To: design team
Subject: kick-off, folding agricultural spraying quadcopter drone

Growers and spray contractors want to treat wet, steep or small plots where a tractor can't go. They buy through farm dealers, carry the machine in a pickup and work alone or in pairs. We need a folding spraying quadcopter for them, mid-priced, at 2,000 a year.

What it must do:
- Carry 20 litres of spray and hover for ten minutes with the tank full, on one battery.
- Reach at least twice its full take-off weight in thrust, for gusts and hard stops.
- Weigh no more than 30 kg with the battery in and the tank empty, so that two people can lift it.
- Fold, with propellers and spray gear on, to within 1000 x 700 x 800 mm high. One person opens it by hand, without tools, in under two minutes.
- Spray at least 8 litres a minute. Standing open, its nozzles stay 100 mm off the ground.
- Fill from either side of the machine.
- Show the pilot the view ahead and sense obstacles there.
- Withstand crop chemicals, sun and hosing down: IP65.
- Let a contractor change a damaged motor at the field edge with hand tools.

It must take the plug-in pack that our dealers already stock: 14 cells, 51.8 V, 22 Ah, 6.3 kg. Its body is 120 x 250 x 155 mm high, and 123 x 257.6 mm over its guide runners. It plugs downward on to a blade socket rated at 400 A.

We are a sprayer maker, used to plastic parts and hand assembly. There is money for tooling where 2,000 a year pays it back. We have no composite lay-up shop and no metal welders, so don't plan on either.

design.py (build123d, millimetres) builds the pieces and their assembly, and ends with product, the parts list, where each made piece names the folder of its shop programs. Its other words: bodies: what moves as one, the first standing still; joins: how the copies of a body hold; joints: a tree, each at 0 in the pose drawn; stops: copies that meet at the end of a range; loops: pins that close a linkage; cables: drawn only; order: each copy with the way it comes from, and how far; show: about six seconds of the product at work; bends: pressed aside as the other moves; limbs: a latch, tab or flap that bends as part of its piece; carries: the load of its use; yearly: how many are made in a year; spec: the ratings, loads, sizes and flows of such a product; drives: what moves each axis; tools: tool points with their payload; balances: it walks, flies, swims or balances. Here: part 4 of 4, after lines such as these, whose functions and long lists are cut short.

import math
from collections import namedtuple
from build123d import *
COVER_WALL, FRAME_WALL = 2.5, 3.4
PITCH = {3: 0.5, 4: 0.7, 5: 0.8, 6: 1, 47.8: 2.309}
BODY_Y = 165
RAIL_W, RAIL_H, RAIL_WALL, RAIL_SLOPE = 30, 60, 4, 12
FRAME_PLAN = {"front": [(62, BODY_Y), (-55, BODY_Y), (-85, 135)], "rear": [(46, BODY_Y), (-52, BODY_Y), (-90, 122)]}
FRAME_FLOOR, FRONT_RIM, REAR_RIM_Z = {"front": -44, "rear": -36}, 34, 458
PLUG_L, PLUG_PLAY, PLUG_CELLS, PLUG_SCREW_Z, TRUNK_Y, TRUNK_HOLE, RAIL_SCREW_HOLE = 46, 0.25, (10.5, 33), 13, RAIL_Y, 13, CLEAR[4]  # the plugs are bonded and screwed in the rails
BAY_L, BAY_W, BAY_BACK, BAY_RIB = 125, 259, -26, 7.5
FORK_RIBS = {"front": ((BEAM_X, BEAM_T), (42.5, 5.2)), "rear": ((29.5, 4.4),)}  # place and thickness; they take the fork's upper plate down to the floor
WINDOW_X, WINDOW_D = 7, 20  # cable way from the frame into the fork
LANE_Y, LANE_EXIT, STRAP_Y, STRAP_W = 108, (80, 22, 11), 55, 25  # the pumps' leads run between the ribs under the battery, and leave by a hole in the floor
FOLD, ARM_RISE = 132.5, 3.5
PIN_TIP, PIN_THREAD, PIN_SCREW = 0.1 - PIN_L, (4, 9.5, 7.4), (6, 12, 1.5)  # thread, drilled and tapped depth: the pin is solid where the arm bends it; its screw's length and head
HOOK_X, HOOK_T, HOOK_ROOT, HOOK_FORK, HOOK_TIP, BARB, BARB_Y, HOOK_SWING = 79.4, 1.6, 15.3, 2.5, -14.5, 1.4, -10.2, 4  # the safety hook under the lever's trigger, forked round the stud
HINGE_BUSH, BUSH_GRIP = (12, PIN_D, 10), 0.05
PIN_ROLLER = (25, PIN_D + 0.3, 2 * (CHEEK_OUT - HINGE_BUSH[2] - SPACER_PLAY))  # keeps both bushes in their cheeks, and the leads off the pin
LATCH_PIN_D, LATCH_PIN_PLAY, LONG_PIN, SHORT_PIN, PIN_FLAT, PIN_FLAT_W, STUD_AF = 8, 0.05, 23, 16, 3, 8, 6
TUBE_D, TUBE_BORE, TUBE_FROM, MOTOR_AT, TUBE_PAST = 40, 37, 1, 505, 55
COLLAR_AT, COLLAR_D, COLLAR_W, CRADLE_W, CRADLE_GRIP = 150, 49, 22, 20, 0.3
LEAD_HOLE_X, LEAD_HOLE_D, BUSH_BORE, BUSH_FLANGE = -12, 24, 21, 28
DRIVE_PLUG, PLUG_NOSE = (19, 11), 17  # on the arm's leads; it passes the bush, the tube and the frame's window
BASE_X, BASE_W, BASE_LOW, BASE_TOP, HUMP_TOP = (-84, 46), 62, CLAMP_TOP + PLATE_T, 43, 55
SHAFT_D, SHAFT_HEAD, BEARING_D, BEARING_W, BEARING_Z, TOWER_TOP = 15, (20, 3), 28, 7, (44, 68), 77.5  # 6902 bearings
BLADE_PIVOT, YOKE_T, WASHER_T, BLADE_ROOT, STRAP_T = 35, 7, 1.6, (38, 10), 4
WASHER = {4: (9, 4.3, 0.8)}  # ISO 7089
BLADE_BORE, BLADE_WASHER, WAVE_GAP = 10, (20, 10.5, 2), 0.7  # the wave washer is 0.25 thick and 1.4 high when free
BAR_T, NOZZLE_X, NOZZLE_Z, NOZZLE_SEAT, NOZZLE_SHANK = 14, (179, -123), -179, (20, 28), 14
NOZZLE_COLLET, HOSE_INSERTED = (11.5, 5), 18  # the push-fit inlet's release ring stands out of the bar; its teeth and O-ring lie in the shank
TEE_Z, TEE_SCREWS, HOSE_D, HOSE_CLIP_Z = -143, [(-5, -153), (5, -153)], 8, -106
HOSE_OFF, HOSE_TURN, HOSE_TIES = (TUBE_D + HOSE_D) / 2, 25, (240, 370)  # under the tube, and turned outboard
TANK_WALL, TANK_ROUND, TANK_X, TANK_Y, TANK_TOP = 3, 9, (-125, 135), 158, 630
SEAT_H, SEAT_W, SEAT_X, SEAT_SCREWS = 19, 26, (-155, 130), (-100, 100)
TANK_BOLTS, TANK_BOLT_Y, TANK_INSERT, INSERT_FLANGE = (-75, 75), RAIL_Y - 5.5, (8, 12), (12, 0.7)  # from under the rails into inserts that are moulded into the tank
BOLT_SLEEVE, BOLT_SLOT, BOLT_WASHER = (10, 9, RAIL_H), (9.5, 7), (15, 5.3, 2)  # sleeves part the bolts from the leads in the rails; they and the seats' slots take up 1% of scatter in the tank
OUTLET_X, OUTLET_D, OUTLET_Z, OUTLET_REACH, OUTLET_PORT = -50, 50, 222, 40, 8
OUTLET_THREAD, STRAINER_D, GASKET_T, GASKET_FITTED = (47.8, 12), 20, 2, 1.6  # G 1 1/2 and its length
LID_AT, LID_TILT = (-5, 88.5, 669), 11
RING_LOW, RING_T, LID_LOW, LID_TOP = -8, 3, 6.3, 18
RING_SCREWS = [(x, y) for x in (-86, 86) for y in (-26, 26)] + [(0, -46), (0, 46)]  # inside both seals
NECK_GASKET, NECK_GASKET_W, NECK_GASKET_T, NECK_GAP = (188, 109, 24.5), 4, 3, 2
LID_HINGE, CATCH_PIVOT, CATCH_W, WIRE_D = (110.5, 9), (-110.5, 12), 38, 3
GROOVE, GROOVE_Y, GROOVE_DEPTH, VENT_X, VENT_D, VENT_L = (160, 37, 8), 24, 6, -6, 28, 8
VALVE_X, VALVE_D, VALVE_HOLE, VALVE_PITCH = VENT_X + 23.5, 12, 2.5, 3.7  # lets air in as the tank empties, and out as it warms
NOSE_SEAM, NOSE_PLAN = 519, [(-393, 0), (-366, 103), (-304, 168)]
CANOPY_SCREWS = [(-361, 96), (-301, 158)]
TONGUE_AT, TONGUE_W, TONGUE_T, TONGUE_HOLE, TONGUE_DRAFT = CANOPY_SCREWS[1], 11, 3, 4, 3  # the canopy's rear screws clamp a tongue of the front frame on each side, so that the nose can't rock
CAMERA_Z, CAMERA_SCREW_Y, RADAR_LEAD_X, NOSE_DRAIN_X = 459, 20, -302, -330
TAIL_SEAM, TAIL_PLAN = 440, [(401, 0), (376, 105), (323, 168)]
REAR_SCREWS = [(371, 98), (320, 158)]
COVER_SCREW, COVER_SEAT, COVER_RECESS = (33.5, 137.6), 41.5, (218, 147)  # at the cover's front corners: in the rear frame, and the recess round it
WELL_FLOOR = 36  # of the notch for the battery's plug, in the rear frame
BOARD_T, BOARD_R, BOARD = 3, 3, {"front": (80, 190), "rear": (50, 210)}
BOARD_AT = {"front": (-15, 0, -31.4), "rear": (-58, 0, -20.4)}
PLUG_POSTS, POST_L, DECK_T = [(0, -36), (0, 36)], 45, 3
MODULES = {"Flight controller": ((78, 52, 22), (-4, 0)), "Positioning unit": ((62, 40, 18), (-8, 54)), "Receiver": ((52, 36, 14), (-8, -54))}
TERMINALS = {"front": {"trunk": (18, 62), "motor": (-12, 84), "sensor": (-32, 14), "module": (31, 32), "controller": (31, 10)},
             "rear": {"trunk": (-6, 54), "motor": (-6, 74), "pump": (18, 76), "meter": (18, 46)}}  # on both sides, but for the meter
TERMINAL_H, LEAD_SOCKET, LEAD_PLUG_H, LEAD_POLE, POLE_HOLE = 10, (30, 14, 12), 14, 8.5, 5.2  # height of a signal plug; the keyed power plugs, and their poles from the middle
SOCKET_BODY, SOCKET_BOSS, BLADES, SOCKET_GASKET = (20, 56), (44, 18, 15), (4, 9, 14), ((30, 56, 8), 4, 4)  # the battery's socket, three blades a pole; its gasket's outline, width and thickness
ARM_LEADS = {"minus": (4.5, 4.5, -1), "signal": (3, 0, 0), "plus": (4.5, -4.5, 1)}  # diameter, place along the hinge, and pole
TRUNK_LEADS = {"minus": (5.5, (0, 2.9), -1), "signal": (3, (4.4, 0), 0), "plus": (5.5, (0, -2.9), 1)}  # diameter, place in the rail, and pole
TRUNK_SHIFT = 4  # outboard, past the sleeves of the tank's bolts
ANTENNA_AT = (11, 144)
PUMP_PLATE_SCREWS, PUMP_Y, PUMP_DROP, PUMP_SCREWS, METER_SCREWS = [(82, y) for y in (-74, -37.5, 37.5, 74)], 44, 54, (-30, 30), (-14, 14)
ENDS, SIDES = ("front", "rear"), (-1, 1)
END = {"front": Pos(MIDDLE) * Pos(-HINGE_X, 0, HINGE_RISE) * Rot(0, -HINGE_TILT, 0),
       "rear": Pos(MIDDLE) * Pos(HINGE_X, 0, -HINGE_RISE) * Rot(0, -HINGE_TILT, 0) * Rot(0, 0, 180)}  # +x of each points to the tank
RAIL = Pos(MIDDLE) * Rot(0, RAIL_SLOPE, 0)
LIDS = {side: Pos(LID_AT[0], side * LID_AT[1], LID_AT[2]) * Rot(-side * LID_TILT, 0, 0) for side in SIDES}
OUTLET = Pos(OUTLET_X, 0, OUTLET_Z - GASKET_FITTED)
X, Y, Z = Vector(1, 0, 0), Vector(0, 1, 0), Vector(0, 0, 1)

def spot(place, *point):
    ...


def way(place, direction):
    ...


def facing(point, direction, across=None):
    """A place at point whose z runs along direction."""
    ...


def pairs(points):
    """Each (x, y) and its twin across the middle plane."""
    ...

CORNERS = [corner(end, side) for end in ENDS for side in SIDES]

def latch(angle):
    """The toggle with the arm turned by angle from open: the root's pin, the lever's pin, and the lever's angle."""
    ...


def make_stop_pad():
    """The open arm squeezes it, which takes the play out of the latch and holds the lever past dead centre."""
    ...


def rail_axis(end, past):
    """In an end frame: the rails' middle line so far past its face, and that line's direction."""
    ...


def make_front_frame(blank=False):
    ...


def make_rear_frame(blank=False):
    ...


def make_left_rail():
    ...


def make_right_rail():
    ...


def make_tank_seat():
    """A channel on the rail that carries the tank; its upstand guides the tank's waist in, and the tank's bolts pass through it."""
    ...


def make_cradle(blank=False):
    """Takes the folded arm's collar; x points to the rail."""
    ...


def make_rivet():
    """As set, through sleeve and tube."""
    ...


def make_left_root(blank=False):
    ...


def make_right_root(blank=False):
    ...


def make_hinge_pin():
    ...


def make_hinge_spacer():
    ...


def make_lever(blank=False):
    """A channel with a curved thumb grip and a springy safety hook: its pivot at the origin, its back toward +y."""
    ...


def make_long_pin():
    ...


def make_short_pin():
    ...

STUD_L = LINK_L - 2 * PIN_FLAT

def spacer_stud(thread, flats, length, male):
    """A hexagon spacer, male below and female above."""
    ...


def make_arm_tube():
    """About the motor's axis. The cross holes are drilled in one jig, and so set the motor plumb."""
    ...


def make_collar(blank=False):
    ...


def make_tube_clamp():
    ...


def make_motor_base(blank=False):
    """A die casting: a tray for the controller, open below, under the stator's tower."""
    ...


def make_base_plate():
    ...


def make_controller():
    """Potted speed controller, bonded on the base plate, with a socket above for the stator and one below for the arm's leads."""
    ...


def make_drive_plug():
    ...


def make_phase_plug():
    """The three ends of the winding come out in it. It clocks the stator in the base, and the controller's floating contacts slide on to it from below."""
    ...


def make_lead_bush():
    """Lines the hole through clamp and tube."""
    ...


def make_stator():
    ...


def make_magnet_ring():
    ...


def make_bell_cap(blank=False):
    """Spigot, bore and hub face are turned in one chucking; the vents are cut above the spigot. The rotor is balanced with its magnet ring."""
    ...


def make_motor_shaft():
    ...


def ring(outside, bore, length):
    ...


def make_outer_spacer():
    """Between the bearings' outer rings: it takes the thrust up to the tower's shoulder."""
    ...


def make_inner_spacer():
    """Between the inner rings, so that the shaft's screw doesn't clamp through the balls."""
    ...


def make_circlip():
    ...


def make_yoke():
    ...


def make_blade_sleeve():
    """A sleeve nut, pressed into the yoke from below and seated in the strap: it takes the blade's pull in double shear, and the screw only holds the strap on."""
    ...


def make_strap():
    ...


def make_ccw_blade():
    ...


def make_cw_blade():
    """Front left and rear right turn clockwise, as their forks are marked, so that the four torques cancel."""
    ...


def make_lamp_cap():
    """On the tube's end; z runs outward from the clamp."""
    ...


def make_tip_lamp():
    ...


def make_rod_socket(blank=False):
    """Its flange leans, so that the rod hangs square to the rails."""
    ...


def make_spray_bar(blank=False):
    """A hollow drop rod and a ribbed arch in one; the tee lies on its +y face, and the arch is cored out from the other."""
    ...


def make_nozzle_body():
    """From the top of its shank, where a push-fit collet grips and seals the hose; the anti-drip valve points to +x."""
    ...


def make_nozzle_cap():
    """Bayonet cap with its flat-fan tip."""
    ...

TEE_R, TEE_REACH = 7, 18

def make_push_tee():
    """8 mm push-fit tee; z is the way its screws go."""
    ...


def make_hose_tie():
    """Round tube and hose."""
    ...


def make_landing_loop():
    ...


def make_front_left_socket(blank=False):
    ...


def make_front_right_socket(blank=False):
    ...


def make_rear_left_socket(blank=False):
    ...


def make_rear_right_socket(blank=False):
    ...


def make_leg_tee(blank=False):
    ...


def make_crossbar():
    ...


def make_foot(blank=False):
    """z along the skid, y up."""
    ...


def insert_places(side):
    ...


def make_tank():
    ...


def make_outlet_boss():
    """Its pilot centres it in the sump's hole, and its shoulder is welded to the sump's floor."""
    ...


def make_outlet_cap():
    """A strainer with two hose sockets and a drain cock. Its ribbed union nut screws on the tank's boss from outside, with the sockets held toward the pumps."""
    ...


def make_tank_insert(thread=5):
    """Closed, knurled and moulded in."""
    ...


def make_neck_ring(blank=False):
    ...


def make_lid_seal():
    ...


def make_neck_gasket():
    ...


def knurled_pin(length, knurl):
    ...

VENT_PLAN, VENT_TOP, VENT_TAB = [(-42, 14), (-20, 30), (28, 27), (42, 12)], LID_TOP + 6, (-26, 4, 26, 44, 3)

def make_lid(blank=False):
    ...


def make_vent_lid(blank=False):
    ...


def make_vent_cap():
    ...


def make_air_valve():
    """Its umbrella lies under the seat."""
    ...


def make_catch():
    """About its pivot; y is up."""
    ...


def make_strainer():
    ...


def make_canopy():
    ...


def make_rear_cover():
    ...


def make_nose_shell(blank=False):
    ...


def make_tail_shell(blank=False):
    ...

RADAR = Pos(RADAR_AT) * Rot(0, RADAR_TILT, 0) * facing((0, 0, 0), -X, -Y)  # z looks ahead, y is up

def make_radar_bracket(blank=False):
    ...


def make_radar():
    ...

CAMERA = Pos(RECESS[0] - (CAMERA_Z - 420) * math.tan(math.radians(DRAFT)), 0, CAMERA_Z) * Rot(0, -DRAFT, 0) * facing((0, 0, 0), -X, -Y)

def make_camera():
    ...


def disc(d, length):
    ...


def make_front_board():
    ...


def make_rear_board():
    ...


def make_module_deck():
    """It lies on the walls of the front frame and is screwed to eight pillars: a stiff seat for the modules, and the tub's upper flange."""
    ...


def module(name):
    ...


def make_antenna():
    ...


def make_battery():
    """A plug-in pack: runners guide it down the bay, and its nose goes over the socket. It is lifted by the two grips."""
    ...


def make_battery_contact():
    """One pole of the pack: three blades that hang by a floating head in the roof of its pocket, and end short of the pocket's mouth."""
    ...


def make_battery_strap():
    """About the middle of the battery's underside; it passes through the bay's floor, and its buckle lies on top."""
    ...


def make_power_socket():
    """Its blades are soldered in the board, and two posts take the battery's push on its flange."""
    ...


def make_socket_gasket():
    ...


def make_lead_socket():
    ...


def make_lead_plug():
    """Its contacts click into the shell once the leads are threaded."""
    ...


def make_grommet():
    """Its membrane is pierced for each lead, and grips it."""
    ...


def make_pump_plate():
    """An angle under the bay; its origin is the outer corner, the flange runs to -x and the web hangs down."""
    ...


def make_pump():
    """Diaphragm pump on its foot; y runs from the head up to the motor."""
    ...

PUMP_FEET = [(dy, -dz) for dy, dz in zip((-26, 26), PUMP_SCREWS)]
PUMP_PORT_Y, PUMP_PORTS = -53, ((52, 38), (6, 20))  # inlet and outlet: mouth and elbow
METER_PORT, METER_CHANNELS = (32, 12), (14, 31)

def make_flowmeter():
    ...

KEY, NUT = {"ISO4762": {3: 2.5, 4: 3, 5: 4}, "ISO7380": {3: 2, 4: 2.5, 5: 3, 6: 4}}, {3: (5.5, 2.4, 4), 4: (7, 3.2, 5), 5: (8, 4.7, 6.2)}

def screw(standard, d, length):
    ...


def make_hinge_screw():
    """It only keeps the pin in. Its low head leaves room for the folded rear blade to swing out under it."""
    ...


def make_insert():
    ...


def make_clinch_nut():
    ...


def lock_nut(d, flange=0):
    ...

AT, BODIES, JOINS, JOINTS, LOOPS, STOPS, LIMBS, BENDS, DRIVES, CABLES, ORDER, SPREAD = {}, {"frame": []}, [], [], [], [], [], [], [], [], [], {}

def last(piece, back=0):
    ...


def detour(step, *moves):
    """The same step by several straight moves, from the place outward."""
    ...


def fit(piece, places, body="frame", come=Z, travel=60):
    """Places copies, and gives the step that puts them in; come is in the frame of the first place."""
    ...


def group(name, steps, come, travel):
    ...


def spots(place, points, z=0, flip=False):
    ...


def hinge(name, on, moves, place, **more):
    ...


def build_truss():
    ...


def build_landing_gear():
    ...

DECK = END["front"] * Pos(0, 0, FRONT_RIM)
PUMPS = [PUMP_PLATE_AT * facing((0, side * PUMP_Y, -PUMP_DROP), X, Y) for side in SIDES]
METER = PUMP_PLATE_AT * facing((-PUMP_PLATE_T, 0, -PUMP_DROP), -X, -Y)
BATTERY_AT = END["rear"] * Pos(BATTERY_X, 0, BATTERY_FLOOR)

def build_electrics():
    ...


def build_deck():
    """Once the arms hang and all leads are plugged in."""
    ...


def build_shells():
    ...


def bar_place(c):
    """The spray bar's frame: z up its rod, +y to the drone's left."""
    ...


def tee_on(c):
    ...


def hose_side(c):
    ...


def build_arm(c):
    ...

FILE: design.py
def build_tank():
    inserts = [place for side in SIDES for place in insert_places(side)]
    steps = [fit("Tank", Pos()), fit("Outlet boss", Pos(OUTLET_X, 0, OUTLET_Z), come=-Z, travel=20), fit("Tank insert", inserts, come=-Z, travel=20),
             *group("outlet", [fit("Outlet cap", OUTLET), fit("Outlet gasket", OUTLET, travel=25)], -Z, 30)]
    JOINS.extend([["Outlet boss-1", "Tank-1", "weld"], *([insert, "Tank-1", "overmould"] for insert in steps[2]["put"])])
    for side in SIDES:
        neck, name, piece = LIDS[side], "left" if side < 0 else "right", "Lid" if side < 0 else "Vent lid"
        lid_body, catch_body = name + " lid", name + " catch"
        steps += [fit("Neck gasket", neck * Pos(0, 0, -NECK_GAP), travel=15), fit("Neck ring", neck, travel=20), fit("Button screw M3x14", spots(neck, RING_SCREWS, RING_T), travel=20)]
        for (x, y), place in zip(RING_SCREWS, spots(neck, RING_SCREWS, -NECK_GAP - TANK_WALL, True)):
            steps += [detour(fit("Flange nut M3", place), way(neck, Z) * -8, way(neck, (-x, -y, 0)), way(neck, Z) * 40)]
        steps += [fit("Lid seal", neck * Pos(0, 0, RING_T), travel=15), fit("Strainer", neck * Pos(0, 0, RING_T), travel=60)]
        catch = neck * facing((CATCH_PIVOT[0], 0, CATCH_PIVOT[1]), -Y, X)
        cover = [fit(piece, neck, lid_body, travel=20)]
        if side > 0:
            cover += [fit("Air valve", neck * Pos(VALVE_X, 0, VENT_TOP - 2 * COVER_WALL), lid_body, -Z, 25), fit("Vent cap", neck * Pos(VENT_X, 0, VENT_TOP), lid_body, travel=15)]
            cover = group("vented lid", cover, way(neck, Z), 20)
        steps += [*cover, fit("Lid pin", neck * facing((LID_HINGE[0], 30 * -side, LID_HINGE[1]), Y * side), travel=70),
                  fit("Catch", catch, catch_body, -X, 20), fit("Catch pin", neck * facing((CATCH_PIVOT[0], 25 * -side, CATCH_PIVOT[1]), Y * side), lid_body, travel=60)]
        JOINS.extend([[last("Lid seal"), last("Neck ring"), "press"], [last("Strainer"), last("Neck ring"), "rests"], [last("Lid pin"), last("Neck ring"), "press"], [last("Catch pin"), piece + "-1", "press"]])
        hinge(lid_body, "frame", lid_body, neck * facing((LID_HINGE[0], 0, LID_HINGE[1]), Y), range=[0, 119], after={catch_body: 40}, holds_by="hand")
        hinge(catch_body, lid_body, catch_body, catch * Rot(180, 0, 0), range=[0, 64], holds_by=[last("Catch pin"), last("Catch")])
    JOINS.extend([["Vent cap-1", "Vent lid-1", "snap"], ["Air valve-1", "Vent lid-1", "snap"]])
    under = [place * Pos(0, 0, -SEAT_H - RAIL_H) * Rot(180, 0, 0) for place in inserts]
    return [*group("tank", steps, Z, 420), fit("Washer M5", under, travel=10), fit("Tank bolt", [place * Pos(0, 0, BOLT_WASHER[2]) for place in under], travel=92)]


def build_covers():
    return [fit("Canopy", Pos(), travel=110), fit("Tapping screw 2.9x9.5", spots(Pos(), pairs(CANOPY_SCREWS[:1]), NOSE_SEAM + 3), travel=30),
            fit("Tapping screw 2.9x13", spots(Pos(), pairs([TONGUE_AT]), NOSE_SEAM + 3), travel=30),
            fit("Rear cover", Pos(), travel=70), fit("Tapping screw 2.9x9.5", spots(Pos(), pairs(REAR_SCREWS), TAIL_SEAM + 3), travel=30),
            fit("Tapping screw 2.9x9.5", spots(END["rear"], pairs([COVER_SCREW]), COVER_SEAT), travel=30)]


def build_battery():
    steps = [fit("Battery", BATTERY_AT, travel=300)]
    steps[0]["put"] += fit("Battery contact", spots(END["rear"], pairs([(BOARD_AT["rear"][0], BLADES[1])]), WELL_FLOOR + 2 + SOCKET_BOSS[2]))["put"]
    for place in spots(BATTERY_AT, pairs([(0, STRAP_Y)])):
        steps += [{"put": fit("Battery strap", place)["put"], "in_place": "threaded"}]
        JOINS.extend([[last("Battery strap"), "Battery-1", "tie"], [last("Battery strap"), "Rear frame-1", "linked"]])
    return steps


# Every screw in a tapped metal thread gets medium threadlocker; every nut has a nylon insert. Leads and hoses are laid before the shells go on.
ORDER += build_truss() + build_landing_gear() + build_electrics()
for each in CORNERS:
    ORDER += build_arm(each)
ORDER += build_deck() + build_shells() + build_tank() + build_covers() + build_battery()

RED, SHEATH, HOSE = "#c02020 rubber", "black rubber", "clear"
UP, DOWN = (0, 0, 1), (0, 0, -1)


def via(place, *rows, body="frame", flip=1):
    """Points of a cable, each with its heading; flip mirrors them across the place's middle plane."""
    return [[body, list(spot(place, x, flip * y, z)), list(way(place, (u, flip * v, w)).normalized())] for (x, y, z), (u, v, w) in rows]


def backward(points):
    return [[body, point, [-v for v in heading]] for body, point, heading in reversed(points)]


def cable(d, finish, points):
    CABLES.append({"d": d, "finish": finish, "through": points})


def terminal(end, name, flip, pole=None):
    """The first point of a lead: on its signal plug, or on a pole of its power plug."""
    (x, y), power = TERMINALS[end][name], pole is not None
    top = (x + pole * LEAD_POLE, y, BOARD_T + LEAD_SOCKET[2] + LEAD_PLUG_H) if power else (x, y, BOARD_T + TERMINAL_H)
    return via(END[end] * Pos(BOARD_AT[end]), (top, UP), flip=flip)

def wire_arm(c):
    """The leads go round the outside of the pin's roller, so that their way is longest with the arm folded. On the open arm they lie slack, and the tube takes up what is over."""
    arm, flip = c.name + " arm", c.side if c.end == "front" else -c.side
    waves = [((120 + 70 * k, 11 * (-1) ** k), (1, 0, 0)) for k in range(5)]  # slack to reach the drive's plug
    for name, (d, w, pole) in ARM_LEADS.items():
        inside = [((2, 106, w / 2 + 16), (0.45, 1, -0.05))] if c.end == "front" else [((-59 + 7 * pole, 92, w / 4 + 23), (0.35, 1, -0.1)), ((-43, 121, w + 10), (0.6, 0.7, -0.35)), ((-14, 140.5, w - 1), (1, 0.2, 0)), ((WINDOW_X, 160, w), (0, 1, 0))]
        z, (x, y) = w * flip, tuple(Vector(0, PIN_ROLLER[0] / 2 + 3.5).rotate(Axis.Z, -52))[:2]
        cable(d, RED if pole > 0 else SHEATH, terminal(c.end, "motor", flip, pole) + via(END[c.end], *inside, ((WINDOW_X, BODY_Y + 1, w), (0, 1, 0)), flip=flip)
              + via(c.hinge, ((-15, 16.5, z), (1, 0, 0)), ((0, PIN_ROLLER[0] / 2 + 3.5, z), (1, -0.05, 0)), ((x, y, z), (y, -x, 0)))
              + via(c.tube, ((20, 0, z), (1, -0.1, 0)), *(((*at, z), heading) for at, heading in waves), body=arm)
              + via(c.motor, ((LEAD_HOLE_X - 22, w, -6), (1, 0, 0)), ((LEAD_HOLE_X - 2, w, BASE_LOW - DRIVE_PLUG[1]), UP), body=arm))
    cable(2, SHEATH, via(c.motor, ((LEAD_HOLE_X + 5, 0, BASE_LOW - DRIVE_PLUG[1]), DOWN), ((LEAD_HOLE_X + 19, 0, 0), (1, 0, 0)), ((TUBE_PAST - 6, 0, 0), (1, 0, 0)), body=arm))


def wire_truss(side):
    """Each rail carries plus, minus and a signal cable; the leads of pumps and meter run under the battery."""
    for d, (out, rise), pole in TRUNK_LEADS.values():
        halves = []
        for end, flip, inside in (("front", side, [((8 + 5 * pole, 82, 20 + rise), (0.1, 1, 0.15)), ((13 + out, 122, 22 + rise), (-0.05, 1, -0.1))]),
                                  ("rear", -side, [((-62 + 7 * pole, 76, 33 + rise), (0.25, 1, 0.05)), ((-20, 137 + out, 20 + rise), (1, 0.7, -0.25))])):
            point, along = rail_axis(end, FORK_RIBS[end][0][0] - FRAME_PLAN[end][0][0] - 2.5)
            through_the_plug = [(start + Vector(0, TRUNK_Y + out, rise), along) for start in (point, rail_axis(end, PLUG_L)[0])]
            halves += [terminal(end, "trunk", flip, pole) + via(END[end], *inside, *through_the_plug, flip=flip)]
        past_the_sleeves = [((sum(SEAT_X) / 2 + x, TRUNK_Y + TRUNK_SHIFT + out, rise), (1, 0, 0)) for x in TANK_BOLTS]
        cable(d, RED if pole > 0 else SHEATH, halves[0] + via(RAIL, *past_the_sleeves, flip=side) + backward(halves[1]))
    floor, exit_x = FRAME_FLOOR["rear"] + FRAME_WALL + 2.3, LANE_EXIT[0]

    def lane(y):
        return [((BAY_BACK - 4, y, floor), (1, 0, 0)), ((exit_x - 11, y, floor), (1, 0, 0)), ((exit_x + 6, y, floor - 10), (1, 0, -1))]

    cable(4, SHEATH, terminal("rear", "pump", side) + via(END["rear"], ((-41, 92, 7), (-0.2, 1, 0)), ((-44, LANE_Y + 2, -14), DOWN), *lane(LANE_Y + 2), ((118, 103, -60), (1, -0.6, -0.2)), flip=side)
          + via(PUMPS[side > 0], ((23 * side, 34, 28), (-side, 0, 0))))
    if side > 0:
        cable(3, SHEATH, terminal("rear", "meter", side) + via(END["rear"], ((-35, 66, 13), (0, 1, 0)), ((-35, 96, 10), (-0.1, 1, -0.6)), ((-39.5, LANE_Y - 0.5, -16), DOWN), *lane(LANE_Y - 2.2),
                                                             ((95, 88, -56), (-0.1, -1, -0.3)), ((87, 30, -58), (0, -1, 0))) + via(METER, ((-12, 26, 17), (0, -1, 0))))


def wire_nose():
    z = DECK_T + 6
    for name, ((length, _, _), (x, y)) in MODULES.items():
        for flip in [math.copysign(1, y)] if y else SIDES:
            way_up = [((-6, 32, -26), (-1, 0, 0.3)), ((-52, 22, -16), (-1, -0.3, 0.3)), ((-68, 18, 0), (-0.2, 0.2, 1)), ((-60, 38, z + 2), (0.5, 1, 0))] if y else [((-6, 8, -26), (-1, 0, 0.3)), ((-44, 6, -17), (-1, 0, 0.2)), ((-66, 8, -3), UP)]
            cable(3, SHEATH, terminal("front", "module" if y else "controller", flip) + via(DECK, *way_up, ((x - length / 2 + 3, abs(y) or 8, z), (1, 0, 0)), flip=flip))
    (length, width, _), (x, y) = MODULES["Positioning unit"]
    cable(2.5, SHEATH, via(DECK, ((ANTENNA_AT[0], ANTENNA_AT[1] - 10, z), (0, -1, 0)), ((ANTENNA_AT[0], y + width / 2, z), (0, -1, 0))))
    cable(2.5, SHEATH, via(DECK, ((ANTENNA_AT[0], 10 - ANTENNA_AT[1], z), (0, 1, 0)), ((-44, -80, z + 4), (-0.6, 1, 0.2)), ((-51, -40, z + 9), (0, 1, 0)), ((-51, y - 24, z + 2), (0, 1, -0.2)), ((x - length / 2 + 3, y - 8, z), (1, 0.3, 0))))
    over_the_wall = [((-68, 12, 14), (-0.4, 0, 1)), ((-86, 12, 42), (-1, 0, 0)), ((-100, 8, 24), DOWN)]
    cable(4, SHEATH, terminal("front", "sensor", 1) + via(END["front"], *over_the_wall) + via(CAMERA, ((-1.6, 0, -14), UP), ((-1.6, 0, 0), UP)))
    (length, _, _), (x, y) = MODULES["Receiver"]  # the camera's video lead
    cable(3, SHEATH, via(DECK, ((x - length / 2 + 3, y - 6, z), (-1, 0, 0)), ((-88, -42, z + 2), (-1, 0.7, 0))) + via(END["front"], ((-101, -16, 24), (0, 0.3, -1))) + via(CAMERA, ((2.1, 0, -14), UP), ((2.1, 0, 0), UP)))
    cable(4, SHEATH, terminal("front", "sensor", -1) + via(END["front"], *over_the_wall, flip=-1) + via(Pos(), ((RADAR_LEAD_X, 0, 452), DOWN), ((RADAR_LEAD_X, 0, 425), DOWN), ((-322, 0, 345), (-0.2, 0, -1)))
          + via(RADAR, ((0, -64, -2), UP), ((0, -50, 12), (0, 1, 0))))


def plumb(c):
    """Tank, pump, flowmeter, arm, tee and both nozzles of one side."""
    arm, flip, bar = c.name + " arm", -c.side, bar_place(c)
    pump, ((inlet, _), (outlet, _)), (port, high), deep = PUMPS[c.side > 0], PUMP_PORTS, METER_PORT, METER_CHANNELS[c.side > 0]
    cable(HOSE_D, HOSE, via(OUTLET, ((OUTLET_REACH, OUTLET_PORT, -14), (1, 0, 0)), flip=-c.side) + via(pump, ((0, PUMP_PORT_Y, inlet), DOWN)))
    cable(HOSE_D, HOSE, via(pump, ((0, PUMP_PORT_Y, outlet), DOWN)) + via(END["rear"], ((76, 60, -134), (-0.45, 0.45, 0.8)), ((80 - deep / 3, 65, -103), ((28 - deep) / 30, -0.3, 0.9)), flip=c.side)
          + via(METER, ((-port * c.side, high, deep), (c.side, 0, 0))))
    under = [(point, (1, 0, 0)) for point in ((COLLAR_AT, 3, 37.5 * c.side), *(X * x + hose_side(c) * HOSE_OFF for x in HOSE_TIES))]
    round_the_leg = [((56, 90, -62), (-1, 0.6, 0.35)), ((18, 102, -54), (-1, 0.1, 0)), ((-24, 146, -53), (0, 1, 0))]  # nearly the same length with the arm open or folded
    cable(HOSE_D, HOSE, via(METER, ((port * c.side, high, deep), (c.side, 0, 0))) + via(END["rear"], *round_the_leg, flip=flip)
          + via(c.arm, ((55, -17, 48 * c.side), (1, 0, -0.1 * c.side)), body=arm) + via(c.tube, *under, body=arm)
          + via(bar, ((-42, 14, -14), (0.65, 0.1, -0.75)), ((0, BAR_T / 2 + TEE_R, HOSE_CLIP_Z), DOWN), body=arm) + via(tee_on(c), ((0, TEE_REACH + 3, 0), (0, -1, 0)), body=arm))
    for x in NOZZLE_X:
        out = math.copysign(1, x)
        cable(HOSE_D, HOSE, via(bar, ((out * (TEE_REACH + 3), BAR_T / 2 + TEE_R, TEE_Z), (out, 0, 0)), ((x - out * 32, 6, TEE_Z - 9), (out, -0.15, -0.1)), ((x, 0, NOZZLE_Z + 2), DOWN), ((x, 0, NOZZLE_Z - 3 - HOSE_INSERTED), DOWN), body=arm))


for each in CORNERS:
    wire_arm(each)
for each in SIDES:
    wire_truss(each)
wire_nose()
for each in CORNERS[2:]:
    plumb(each)

if __name__ == "__main__":
    def copies(piece, shape):
        return [place * shape for place in AT[piece]]

    assembly = Compound(children=[
        *copies("Front frame", make_front_frame()),  # Front frame
        *copies("Left rail", make_left_rail()),  # Left rail
        *copies("Right rail", make_right_rail()),  # Right rail
        *copies("Rear frame", make_rear_frame()),  # Rear frame
        *copies("Rail screw", screw("ISO7380", 4, 30)),  # Rail screw
        *copies("Bolt sleeve", ring(*BOLT_SLEEVE)),  # Bolt sleeve
        *copies("Tank seat", make_tank_seat()),  # Tank seat
        *copies("Screw M4x8", screw("ISO4762", 4, 8)),  # Screw M4x8
        *copies("Cradle", make_cradle()),  # Cradle
        *copies("Screw M4x10", screw("ISO4762", 4, 10)),  # Screw M4x10
        *copies("Cable seal", make_grommet()),  # Cable seal
        *copies("Stop pad", make_stop_pad()),  # Stop pad
        *copies("Landing loop", make_landing_loop()),  # Landing loop
        *copies("Foot", make_foot()),  # Foot
        *copies("Button screw M4x18", screw("ISO7380", 4, 18)),  # Button screw M4x18
        *copies("Nut M4", lock_nut(4)),  # Nut M4
        *copies("Leg tee", make_leg_tee()),  # Leg tee
        *copies("Front left socket", make_front_left_socket()),  # Front left socket
        *copies("Button screw M4x35", screw("ISO7380", 4, 35)),  # Button screw M4x35
        *copies("Rear left socket", make_rear_left_socket()),  # Rear left socket
        *copies("Front right socket", make_front_right_socket()),  # Front right socket
        *copies("Rear right socket", make_rear_right_socket()),  # Rear right socket
        *copies("Crossbar", make_crossbar()),  # Crossbar
        *copies("Screw M4x35", screw("ISO4762", 4, 35)),  # Screw M4x35
        *copies("Washer M4", ring(*WASHER[4])),  # Washer M4
        *copies("Screw M4x14", screw("ISO4762", 4, 14)),  # Screw M4x14
        *copies("Insert", make_insert()),  # Insert
        *copies("Front board", make_front_board()),  # Front board
        *copies("Lead socket", make_lead_socket()),  # Lead socket
        *copies("Rear board", make_rear_board()),  # Rear board
        *copies("Plug post", ring(6, 3.2, POST_L)),  # Plug post
        *copies("Screw M3x55", screw("ISO4762", 3, 55)),  # Screw M3x55
        *copies("Power socket", make_power_socket()),  # Power socket
        *copies("Socket gasket", make_socket_gasket()),  # Socket gasket
        *copies("Screw M3x8", screw("ISO4762", 3, 8)),  # Screw M3x8
        *copies("Lead plug", make_lead_plug()),  # Lead plug
        *copies("Module deck", make_module_deck()),  # Module deck
        *copies("Flight controller", module("Flight controller")),  # Flight controller
        *copies("Positioning unit", module("Positioning unit")),  # Positioning unit
        *copies("Receiver", module("Receiver")),  # Receiver
        *copies("Antenna", make_antenna()),  # Antenna
        *copies("Pump plate", make_pump_plate()),  # Pump plate
        *copies("Pump", make_pump()),  # Pump
        *copies("Button screw M4x8", screw("ISO7380", 4, 8)),  # Button screw M4x8
        *copies("Flowmeter", make_flowmeter()),  # Flowmeter
        *copies("Tapping screw 3.5x13", screw("TAPPING", 3.5, 13)),  # Tapping screw 3.5x13
        *copies("Left root", make_left_root()),  # Left root
        *copies("Hinge bush", ring(HINGE_BUSH[0] + BUSH_GRIP, *HINGE_BUSH[1:])),  # Hinge bush
        *copies("Pin roller", ring(*PIN_ROLLER)),  # Pin roller
        *copies("Arm tube", make_arm_tube()),  # Arm tube
        *copies("Rivet", make_rivet()),  # Rivet
        *copies("Collar", make_collar()),  # Collar
        *copies("Button screw M3x16", screw("ISO7380", 3, 16)),  # Button screw M3x16
        *copies("Nut M3", lock_nut(3)),  # Nut M3
        *copies("Tube clamp", make_tube_clamp()),  # Tube clamp
        *copies("Locating screw", screw("ISO7380", 3, 6)),  # Locating screw
        *copies("Clinch nut", make_clinch_nut()),  # Clinch nut
        *copies("Screw M4x16", screw("ISO4762", 4, 16)),  # Screw M4x16
        *copies("Lead bush", make_lead_bush()),  # Lead bush
        *copies("Motor base", make_motor_base()),  # Motor base
        *copies("Bearing outer ring", ring(BEARING_D, 19.7, BEARING_W)),  # Bearing outer ring
        *copies("Bearing inner ring", ring(19.2, SHAFT_D, BEARING_W)),  # Bearing inner ring
        *copies("Outer spacer", make_outer_spacer()),  # Outer spacer
        *copies("Inner spacer", make_inner_spacer()),  # Inner spacer
        *copies("Circlip", make_circlip()),  # Circlip
        *copies("Stator", make_stator()),  # Stator
        *copies("Phase plug", make_phase_plug()),  # Phase plug
        *copies("Bell cap", make_bell_cap()),  # Bell cap
        *copies("Motor shaft", make_motor_shaft()),  # Motor shaft
        *copies("Magnet ring", make_magnet_ring()),  # Magnet ring
        *copies("Shaft washer", ring(18, 6.4, WASHER_T)),  # Shaft washer
        *copies("Button screw M6x12", screw("ISO7380", 6, 12)),  # Button screw M6x12
        *copies("Base plate", make_base_plate()),  # Base plate
        *copies("Controller", make_controller()),  # Controller
        *copies("Drive plug", make_drive_plug()),  # Drive plug
        *copies("Button screw M3x8", screw("ISO7380", 3, 8)),  # Button screw M3x8
        *copies("Screw M3x12", screw("ISO4762", 3, 12)),  # Screw M3x12
        *copies("Tip lamp", make_tip_lamp()),  # Tip lamp
        *copies("Lamp cap", make_lamp_cap()),  # Lamp cap
        *copies("Long pin", make_long_pin()),  # Long pin
        *copies("Yoke", make_yoke()),  # Yoke
        *copies("Blade sleeve", make_blade_sleeve()),  # Blade sleeve
        *copies("Blade washer", ring(*BLADE_WASHER)),  # Blade washer
        *copies("CW blade", make_cw_blade()),  # CW blade
        *copies("Wave washer", ring(*BLADE_WASHER[:2], WAVE_GAP)),  # Wave washer
        *copies("Strap", make_strap()),  # Strap
        *copies("Blade screw", screw("ISO7380", 6, 12)),  # Blade screw
        *copies("Hinge spacer", make_hinge_spacer()),  # Hinge spacer
        *copies("Hinge pin", make_hinge_pin()),  # Hinge pin
        *copies("Hinge screw", make_hinge_screw()),  # Hinge screw
        *copies("Lever", make_lever()),  # Lever
        *copies("Short pin", make_short_pin()),  # Short pin
        *copies("Latch stud", spacer_stud(4, STUD_AF, STUD_L, 6)),  # Latch stud
        *copies("Lever screw", screw("ISO4762", 5, 60)),  # Lever screw
        *copies("Nut M5", lock_nut(5)),  # Nut M5
        *copies("Screw M4x12", screw("ISO4762", 4, 12)),  # Screw M4x12
        *copies("Right root", make_right_root()),  # Right root
        *copies("CCW blade", make_ccw_blade()),  # CCW blade
        *copies("Rod socket", make_rod_socket()),  # Rod socket
        *copies("Spray bar", make_spray_bar()),  # Spray bar
        *copies("Nozzle body", make_nozzle_body()),  # Nozzle body
        *copies("Nozzle cap", make_nozzle_cap()),  # Nozzle cap
        *copies("Nozzle screw", screw("ISO4762", 3, 8)),  # Nozzle screw
        *copies("Push tee", make_push_tee()),  # Push tee
        *copies("Tee collet", ring(2 * TEE_R, HOSE_D, 3)),  # Tee collet
        *copies("Tapping screw 2.9x9.5", screw("TAPPING", 2.9, 9.5)),  # Tapping screw 2.9x9.5
        *copies("Hose tie", make_hose_tie()),  # Hose tie
        *copies("Button screw M3x30", screw("ISO7380", 3, 30)),  # Button screw M3x30
        *copies("Nose shell", make_nose_shell()),  # Nose shell
        *copies("Camera", make_camera()),  # Camera
        *copies("Camera lamp", disc(19, 2.5)),  # Camera lamp
        *copies("Radar bracket", make_radar_bracket()),  # Radar bracket
        *copies("Tapping screw 2.9x13", screw("TAPPING", 2.9, 13)),  # Tapping screw 2.9x13
        *copies("Radar", make_radar()),  # Radar
        *copies("Button screw M3x12", screw("ISO7380", 3, 12)),  # Button screw M3x12
        *copies("Tail shell", make_tail_shell()),  # Tail shell
        *copies("Canopy", make_canopy()),  # Canopy
        *copies("Rear cover", make_rear_cover()),  # Rear cover
        *copies("Tank", make_tank()),  # Tank
        *copies("Tank insert", make_tank_insert()),  # Tank insert
        *copies("Outlet boss", make_outlet_boss()),  # Outlet boss
        *copies("Outlet cap", make_outlet_cap()),  # Outlet cap
        *copies("Outlet gasket", ring(42, STRAINER_D + 2, GASKET_T)),  # Outlet gasket
        *copies("Neck gasket", make_neck_gasket()),  # Neck gasket
        *copies("Neck ring", make_neck_ring()),  # Neck ring
        *copies("Button screw M3x14", screw("ISO7380", 3, 14)),  # Button screw M3x14
        *copies("Flange nut M3", lock_nut(3, 8)),  # Flange nut M3
        *copies("Lid seal", make_lid_seal()),  # Lid seal
        *copies("Strainer", make_strainer()),  # Strainer
        *copies("Lid", make_lid()),  # Lid
        *copies("Lid pin", knurled_pin(60, 9)),  # Lid pin
        *copies("Catch", make_catch()),  # Catch
        *copies("Catch pin", knurled_pin(50, 5.5)),  # Catch pin
        *copies("Vent lid", make_vent_lid()),  # Vent lid
        *copies("Air valve", make_air_valve()),  # Air valve
        *copies("Vent cap", make_vent_cap()),  # Vent cap
        *copies("Washer M5", ring(*BOLT_WASHER)),  # Washer M5
        *copies("Tank bolt", screw("ISO4762", 5, 90)),  # Tank bolt
        *copies("Battery", make_battery()),  # Battery
        *copies("Battery contact", make_battery_contact()),  # Battery contact
        *copies("Battery strap", make_battery_strap()),  # Battery strap
    ])

BLACK, ORANGE, DARK, ANODISED, NYLON = "#26272a plastic", "#f5821f plastic", "#26272a paint", "#26272a anodised", "PA6-GF30"


def made(material, finish, folder, **more):
    return {"folder": folder, "material": material, "finish": finish, **more}


def bought(name, finish, material, grams, **more):
    return {"bought": name, "finish": finish, "material": material, "grams": grams, **more}


def tapped(d, depth, points, z=0, male=False):
    return [{"male": male, "d": d, "pitch": PITCH[d], "from": [x, y, z], "to": [x, y, z + depth]} for x, y in points]


def module_threads(name):
    return tapped(3, 8, [(out * (MODULES[name][0][0] / 2 - 8), 0) for out in SIDES])


def stud_threads(d, length, male):
    return tapped(d, -male, [(0, 0)], male=True) + tapped(d, -10, [(0, 0)], length)


PACK = "plug-in lithium battery pack 14S 51.8 V 22 Ah, 400 A peak, with power switch, protection circuit, fuse, thermistor, CAN gauge and floating contacts"
MOTOR, NOZZLE, PUSH_TEE, FPV = "outer-rotor motor set 9620, 80 rpm/V, 14S, 95 A peak", "nozzle body with 8 mm push-fit inlet, anti-drip valve and 110 degree flat-fan cap", "push-fit tee 8 mm", "FPV camera 12 V 6 W with two lamps"
product = {
    "name": "Folding spraying quadcopter, 20 litres",
    "yearly": 2000,
    "pieces": {
        "Front frame": made(NYLON, BLACK, "front_frame"),
        "Left rail": made("aluminium 6061-T6", ANODISED, "left_rail"),
        "Right rail": made("aluminium 6061-T6", ANODISED, "right_rail"),
        "Rear frame": made(NYLON, BLACK, "rear_frame"),
        "Rail screw": {"bought": "ISO7380 M4x30", "finish": "stainless steel"},
        "Bolt sleeve": bought("stainless tube 10 x 9, cut to 60", "stainless steel", "stainless steel 304", 7),
        "Tank seat": made(NYLON, BLACK, "tank_seat"),
        "Screw M4x8": {"bought": "ISO4762 M4x8", "finish": "stainless steel"},
        "Cradle": made(NYLON, BLACK, "cradle"),
        "Screw M4x10": {"bought": "ISO4762 M4x10", "finish": "stainless steel"},
        "Cable seal": bought("membrane grommet for a 20 mm hole", "black rubber", "rubber EPDM", 2),
        "Stop pad": made("TPU", BLACK, "stop_pad"),
        "Landing loop": made("aluminium 6061-T6", ANODISED, "landing_loop"),
        "Foot": made("TPU", BLACK, "foot"),
        "Button screw M4x18": {"bought": "ISO7380 M4x18", "finish": "stainless steel"},
        "Nut M4": {"bought": "ISO10511 M4", "finish": "stainless steel"},
        "Leg tee": made(NYLON, BLACK, "leg_tee"),
        "Front left socket": made(NYLON, BLACK, "front_left_socket"),
        "Button screw M4x35": {"bought": "ISO7380 M4x35", "finish": "stainless steel"},
        "Rear left socket": made(NYLON, BLACK, "rear_left_socket"),
        "Front right socket": made(NYLON, BLACK, "front_right_socket"),
        "Rear right socket": made(NYLON, BLACK, "rear_right_socket"),
        "Crossbar": made("aluminium 6061-T6", ANODISED, "crossbar"),
        "Screw M4x35": {"bought": "ISO4762 M4x35", "finish": "stainless steel"},
        "Washer M4": {"bought": "ISO7089 M4", "finish": "stainless steel"},
        "Screw M4x14": {"bought": "ISO4762 M4x14", "finish": "stainless steel"},
        "Insert": {"bought": "INSERT M3x6"},
        "Front board": made("FR4", "green", "front_board"),
        "Lead socket": bought("sealed board socket, 2 poles 120 A and 4 signal pins", BLACK, "PA6", 12),
        "Rear board": made("FR4", "green", "rear_board"),
        "Plug post": bought("plain spacer 6 x 3.2 x 45", "brass", "brass", 8),
        "Screw M3x55": {"bought": "ISO4762 M3x55", "finish": "stainless steel"},
        "Power socket": bought("sealed anti-spark blade socket for the battery, 2 poles 400 A and 4 signal pins", BLACK, "PA6", 110),
        "Socket gasket": made("foam", "black foam", "socket_gasket"),
        "Screw M3x8": {"bought": "ISO4762 M3x8", "finish": "stainless steel"},
        "Lead plug": bought("sealed keyed cable plug, 2 poles 120 A and 4 signal pins", BLACK, "PA6", 14),
        "Module deck": made("aluminium 5052-H32", ANODISED, "module_deck"),
        "Flight controller": bought("flight controller with damped inertial unit and battery input 12 V 5 W", "#2f62c8 paint", "aluminium", 130, threads=module_threads("Flight controller")),
        "Positioning unit": bought("RTK positioning unit 12 V 2 W", "#2f62c8 paint", "aluminium", 70, threads=module_threads("Positioning unit")),
        "Receiver": bought("radio and video link 12 V 3 W with two aerials", "#2f62c8 paint", "aluminium", 65, threads=module_threads("Receiver")),
        "Antenna": bought("helical GNSS antenna", BLACK, "ABS", 20, threads=tapped(4, 10, [(0, 0)])),
        "Pump plate": made("aluminium 5052-H32", ANODISED, "pump_plate"),
        "Pump": bought("brushless diaphragm pump 14S 5 L/min 0.58 MPa 60 W", BLACK, "PA6-GF30", 300, threads=tapped(4, 4, PUMP_FEET)),
        "Button screw M4x8": {"bought": "ISO7380 M4x8", "finish": "stainless steel"},
        "Flowmeter": bought("two-channel flowmeter 12 V, CAN, with 8 mm push-fit ports", BLACK, "PA6-GF30", 90, threads=tapped(4, 9, [(0, z) for z in METER_SCREWS])),
        "Tapping screw 3.5x13": {"bought": "TAPPING 3.5x13", "finish": "stainless steel"},
        "Left root": made("aluminium A380", DARK, "left_root"),
        "Hinge bush": bought("plain bronze bush 8 x 12 x 10", "bronze", "phosphor bronze", 5.5),
        "Pin roller": bought("plain nylon spacer 25 x 8.3 x 35", BLACK, "PA6", 17),
        "Arm tube": bought("woven carbon fibre tube 40 x 37, cut and drilled", "#2a2b2e plastic", "carbon fibre", 160),
        "Rivet": bought("closed-end blind rivet 4 x 10", "blackened steel", "stainless steel 304", 1.2, set=True),
        "Collar": made("TPU", BLACK, "collar"),
        "Button screw M3x16": {"bought": "ISO7380 M3x16", "finish": "stainless steel"},
        "Nut M3": {"bought": "ISO10511 M3", "finish": "stainless steel"},
        "Tube clamp": made("aluminium 6063-T6", ANODISED, "tube_clamp"),
        "Locating screw": {"bought": "ISO7380 M3x6", "finish": "stainless steel"},
        "Clinch nut": {"bought": "CLINCH M4", "finish": "stainless steel"},
        "Screw M4x16": {"bought": "ISO4762 M4x16", "finish": "stainless steel"},
        "Lead bush": bought("flanged cable bush 24 x 21", "black rubber", "rubber EPDM", 2),
        "Motor base": made("aluminium A380", DARK, "motor_base"),
        "Bearing outer ring": {"bought": "BEARING 6902"},
        "Bearing inner ring": {"bought": "BEARING 6902"},
        "Outer spacer": made("aluminium 6061-T6", "aluminium", "outer_spacer"),
        "Inner spacer": made("aluminium 6061-T6", "aluminium", "inner_spacer"),
        "Circlip": bought("circlip DIN 472 28 x 1.2", "stainless steel", "stainless spring steel 301", 2, flexible=True),
        "Stator": bought(MOTOR, "copper", "electrical steel", 690),
        "Phase plug": bought(MOTOR, BLACK, "PA6", 8),
        "Bell cap": made("aluminium A380", DARK, "bell_cap"),
        "Motor shaft": made("stainless steel 303", "stainless steel", "motor_shaft"),
        "Magnet ring": bought(MOTOR, DARK, "steel", 200),
        "Shaft washer": bought("large washer ISO 7093 M6", "stainless steel", "stainless steel 304", 3),
        "Button screw M6x12": {"bought": "ISO7380 M6x12", "finish": "stainless steel"},
        "Base plate": made("aluminium 5052-H32", ANODISED, "base_plate"),
        "Controller": bought("potted sine-wave speed controller 14S 120 A, CAN and PWM, with a 12 V lamp output and sealed supply and phase sockets", "black plastic", "epoxy", 150),
        "Drive plug": bought("sealed keyed round cable plug, 2 poles 120 A and 6 signal pins", BLACK, "PA6", 12),
        "Button screw M3x8": {"bought": "ISO7380 M3x8", "finish": "stainless steel"},
        "Screw M3x12": {"bought": "ISO4762 M3x12", "finish": "stainless steel"},
        "Tip lamp": bought("LED navigation lamp 12 V 1 W", "white plastic", "PC", 10),
        "Lamp cap": made("PC", "clear", "lamp_cap"),
        "Long pin": made("stainless steel 303", "stainless steel", "long_pin"),
        "Yoke": made("aluminium 6061-T6", ANODISED, "yoke"),
        "Blade sleeve": made("stainless steel 303", "stainless steel", "blade_sleeve"),
        "Blade washer": {"bought": "NYLON M10"},
        "CW blade": bought("folding propeller blade 36 x 19 in, CW", "#3b3c3f plastic", "carbon-filled nylon", 125),
        "Wave washer": bought("wave spring washer 10.5 x 20 x 0.25, free height 1.4", "stainless steel", "stainless spring steel 301", 0.5, flexible=True),
        "Strap": made("aluminium 6061-T6", ANODISED, "strap"),
        "Blade screw": {"bought": "ISO7380 M6x12", "finish": "stainless steel"},
        "Hinge spacer": made("acetal (POM)", BLACK, "hinge_spacer"),
        "Hinge pin": made("stainless steel 420", "stainless steel", "hinge_pin"),
        "Hinge screw": bought("wafer-head socket screw M4 x 6, head 12", "stainless steel", "stainless steel 304", 2, threads=tapped(PIN_THREAD[0], -PIN_SCREW[0], [(0, 0)], male=True)),
        "Lever": made(NYLON, BLACK, "lever"),
        "Short pin": made("stainless steel 303", "stainless steel", "short_pin"),
        "Latch stud": bought("hexagon spacer M4 x 46 + 6, 6 across flats", "stainless steel", "stainless steel 304", 11, threads=stud_threads(4, STUD_L, 6)),
        "Lever screw": {"bought": "ISO4762 M5x60", "finish": "stainless steel"},
        "Nut M5": {"bought": "ISO7040 M5", "finish": "stainless steel"},
        "Screw M4x12": {"bought": "ISO4762 M4x12", "finish": "stainless steel"},
        "Right root": made("aluminium A380", DARK, "right_root"),
        "CCW blade": bought("folding propeller blade 36 x 19 in, CCW", "#3b3c3f plastic", "carbon-filled nylon", 125),
        "Rod socket": made(NYLON, BLACK, "rod_socket"),
        "Spray bar": made(NYLON, BLACK, "spray_bar"),
        "Nozzle body": bought(NOZZLE, BLACK, "acetal (POM)", 33),
        "Nozzle cap": bought(NOZZLE, "#1f9a5c plastic", "acetal (POM)", 9),
        "Nozzle screw": {"bought": "ISO4762 M3x8", "finish": "stainless steel"},
        "Push tee": bought(PUSH_TEE, BLACK, "PBT", 9),
        "Tee collet": bought(PUSH_TEE, "#1f66f0 plastic", "acetal (POM)", 1),
        "Tapping screw 2.9x9.5": {"bought": "TAPPING 2.9x9.5", "finish": "stainless steel"},
        "Hose tie": bought("cable tie 200 x 3.6", BLACK, "PA6", 1, flexible=True),
        "Button screw M3x30": {"bought": "ISO7380 M3x30", "finish": "stainless steel"},
        "Nose shell": made("ASA", BLACK, "nose_shell"),
        "Camera": bought(FPV, BLACK, "ABS", 85, threads=tapped(3, 8, [(-CAMERA_SCREW_Y, 0), (CAMERA_SCREW_Y, 0)])),
        "Camera lamp": bought(FPV, "#e0b868 plastic", "PC", 2),
        "Radar bracket": made("ASA", BLACK, "radar_bracket"),
        "Tapping screw 2.9x13": {"bought": "TAPPING 2.9x13", "finish": "stainless steel"},
        "Radar": bought("obstacle radar 77 GHz 12 V 3 W", BLACK, "PBT", 110),
        "Button screw M3x12": {"bought": "ISO7380 M3x12", "finish": "stainless steel"},
        "Tail shell": made("ASA", BLACK, "tail_shell"),
        "Canopy": made("ASA", ORANGE, "canopy"),
        "Rear cover": made("ASA", ORANGE, "rear_cover"),
        "Tank": made("HDPE", "#f2f2f0 plastic", "tank"),
        "Tank insert": bought("closed, flanged and knurled mould-in insert M5 x 12", "brass", "brass", 4.5, threads=tapped(5, TANK_INSERT[1] - 1, [(0, 0)])),
        "Outlet boss": bought("spin-weld boss G 1 1/2 male", "#f2f2f0 plastic", "HDPE", 18, threads=tapped(*OUTLET_THREAD, [(0, 0)], male=True)),
        "Outlet cap": bought("tank outlet with union nut G 1 1/2, strainer, drain cock and two 8 mm push-fit ports", BLACK, "PP", 60, threads=tapped(*OUTLET_THREAD, [(0, 0)], GASKET_FITTED)),
        "Outlet gasket": bought("flat gasket 22 x 42 x 2", "black rubber", "rubber FKM", 3),
        "Neck gasket": made("foam", "black foam", "neck_gasket"),
        "Neck ring": made("PP-GF30", BLACK, "neck_ring"),
        "Button screw M3x14": {"bought": "ISO7380 M3x14", "finish": "stainless steel"},

        "Flange nut M3": bought("flanged nylon-insert nut M3", "stainless steel", "stainless steel 316", 0.8, threads=tapped(3, NUT[3][2], [(0, 0)])),
        "Lid seal": made("foam", "black foam", "lid_seal"),
        "Strainer": bought("filler strainer basket, 50 mesh", "white plastic", "PP", 30),
        "Lid": made("PP", BLACK, "lid"),
        "Lid pin": bought("knurled pin 3 x 60", "stainless steel", "stainless steel 304", 3),
        "Catch": made("acetal (POM)", BLACK, "catch"),
        "Catch pin": bought("knurled pin 3 x 50", "stainless steel", "stainless steel 304", 3),
        "Vent lid": made("PP", BLACK, "vent_lid"),
        "Air valve": bought("two-way umbrella and duckbill valve 12 mm, opens at 10 mbar", "black rubber", "rubber FKM", 1),
        "Vent cap": made("TPU", "#f0343c plastic", "vent_cap"),
        "Washer M5": bought("thick washer DIN 7349 M5", "stainless steel", "stainless steel 304", 2.4),
        "Tank bolt": {"bought": "ISO4762 M5x90", "finish": "stainless steel"},
        "Battery": bought(PACK, "#161618 plastic", "ABS", 6300),
        "Battery contact": bought(PACK, "copper", "copper", 17),
        "Battery strap": bought("webbing strap 25 mm with cam buckle", "black fabric", "fabric webbing", 35, flexible=True),
    },
    "bodies": BODIES,
    "joins": JOINS,
    "joints": JOINTS,
    "loops": LOOPS,
    "stops": STOPS,
    "limbs": LIMBS,
    "bends": BENDS,
    "drives": DRIVES,
    "tools": [{"on": "Tank-1", "at": [0, 0, 470], "payload_kg": 20}],
    "balances": True,
    # Rails. 51.8 V (58.8 V full) from the 14S pack through its fuse and switch, 112 A in hover and 380 A at peak, into the 400 A blade socket on the rear board.
    # The pack's gauge sends charge, current, cell voltages and temperature over the socket's CAN pins to the flight controller, which also measures the bus through a divider on the front board, and flies home in time.
    # From the rear board to the front board by a 10 mm2 pair in each rail, on 120 A plugs: 95 A a pair at peak.
    # 12 V for flight controller, receiver and positioning unit from two 100 V, 1 A converters, each behind a fuse and a suppressor, joined by diodes, either of which carries all three; the flight controller has two leads.
    # 12 V, 1 A for camera, radar and, over the left trunk's signal cable, the flowmeter from a third converter, each through its own fuse. The camera reaches the video link by a lead of its own.
    # Each motor, 95 A at peak: a 120 A controller in its base, on two 6 mm2 leads and a CAN and PWM cable with a keyed 120 A plug at each end, through the hinge and the tube; the stator's three phases plug straight into the controller; the controller's 12 V output feeds the tip lamp through the two other signal pins of the drive's plug.
    # Each pump: 51.8 V through a 5 A fuse on the rear board, with its own driver and a PWM input. The flight controller drives all six, and reads the flowmeter, radar and positioning unit over CAN.
    # There are no brakes, encoders, fans or stop button: the radio disarms the drives, and the battery's switch, or lifting it out, cuts everything.
    "cables": CABLES,
    "order": ORDER,
    "show": [{"move": {c.name + " arm": FOLD - 2 for c in CORNERS}, "seconds": 2},
             {"move": {c.name + " hook": HOOK_SWING for c in CORNERS}, "seconds": 0.1}, {"move": {c.name + " lever": -latch(-FOLD)[2] for c in CORNERS}, "seconds": 0.6},
             {"move": {c.name + " hook": 0 for c in CORNERS}, "seconds": 0.1},
             {"move": SPREAD, "seconds": 1},
             {"move": {"left catch": 40}, "seconds": 0.3}, {"move": {"left lid": 100}, "seconds": 0.6}, {"move": {"left lid": 0}, "seconds": 0.5}, {"move": {"left catch": 0}, "seconds": 0.2},
             {"move": {c.name + " rotor": 1800 for c in CORNERS}, "light": True, "seconds": 3, "steady": True}],
    "carries": [{"on": ["Tank-1"], "newtons": 200}],
    # The covers shed spray and their tubs drain; under them the boards have a thick conformal coat, and every unit, plug and socket is sealed.
    "spec": {"grams": 27300, "volts": 51.8, "watts": 5780, "ip": 65, "run_hours": 0.168,
             "flows": [{"of": "water", "bar": 0.05, "in": [LID_AT[0], -LID_AT[1], TANK_TOP - 30], "out": list(spot(OUTLET, OUTLET_REACH - 2, OUTLET_PORT, -14)), "bore": 5}]},
}
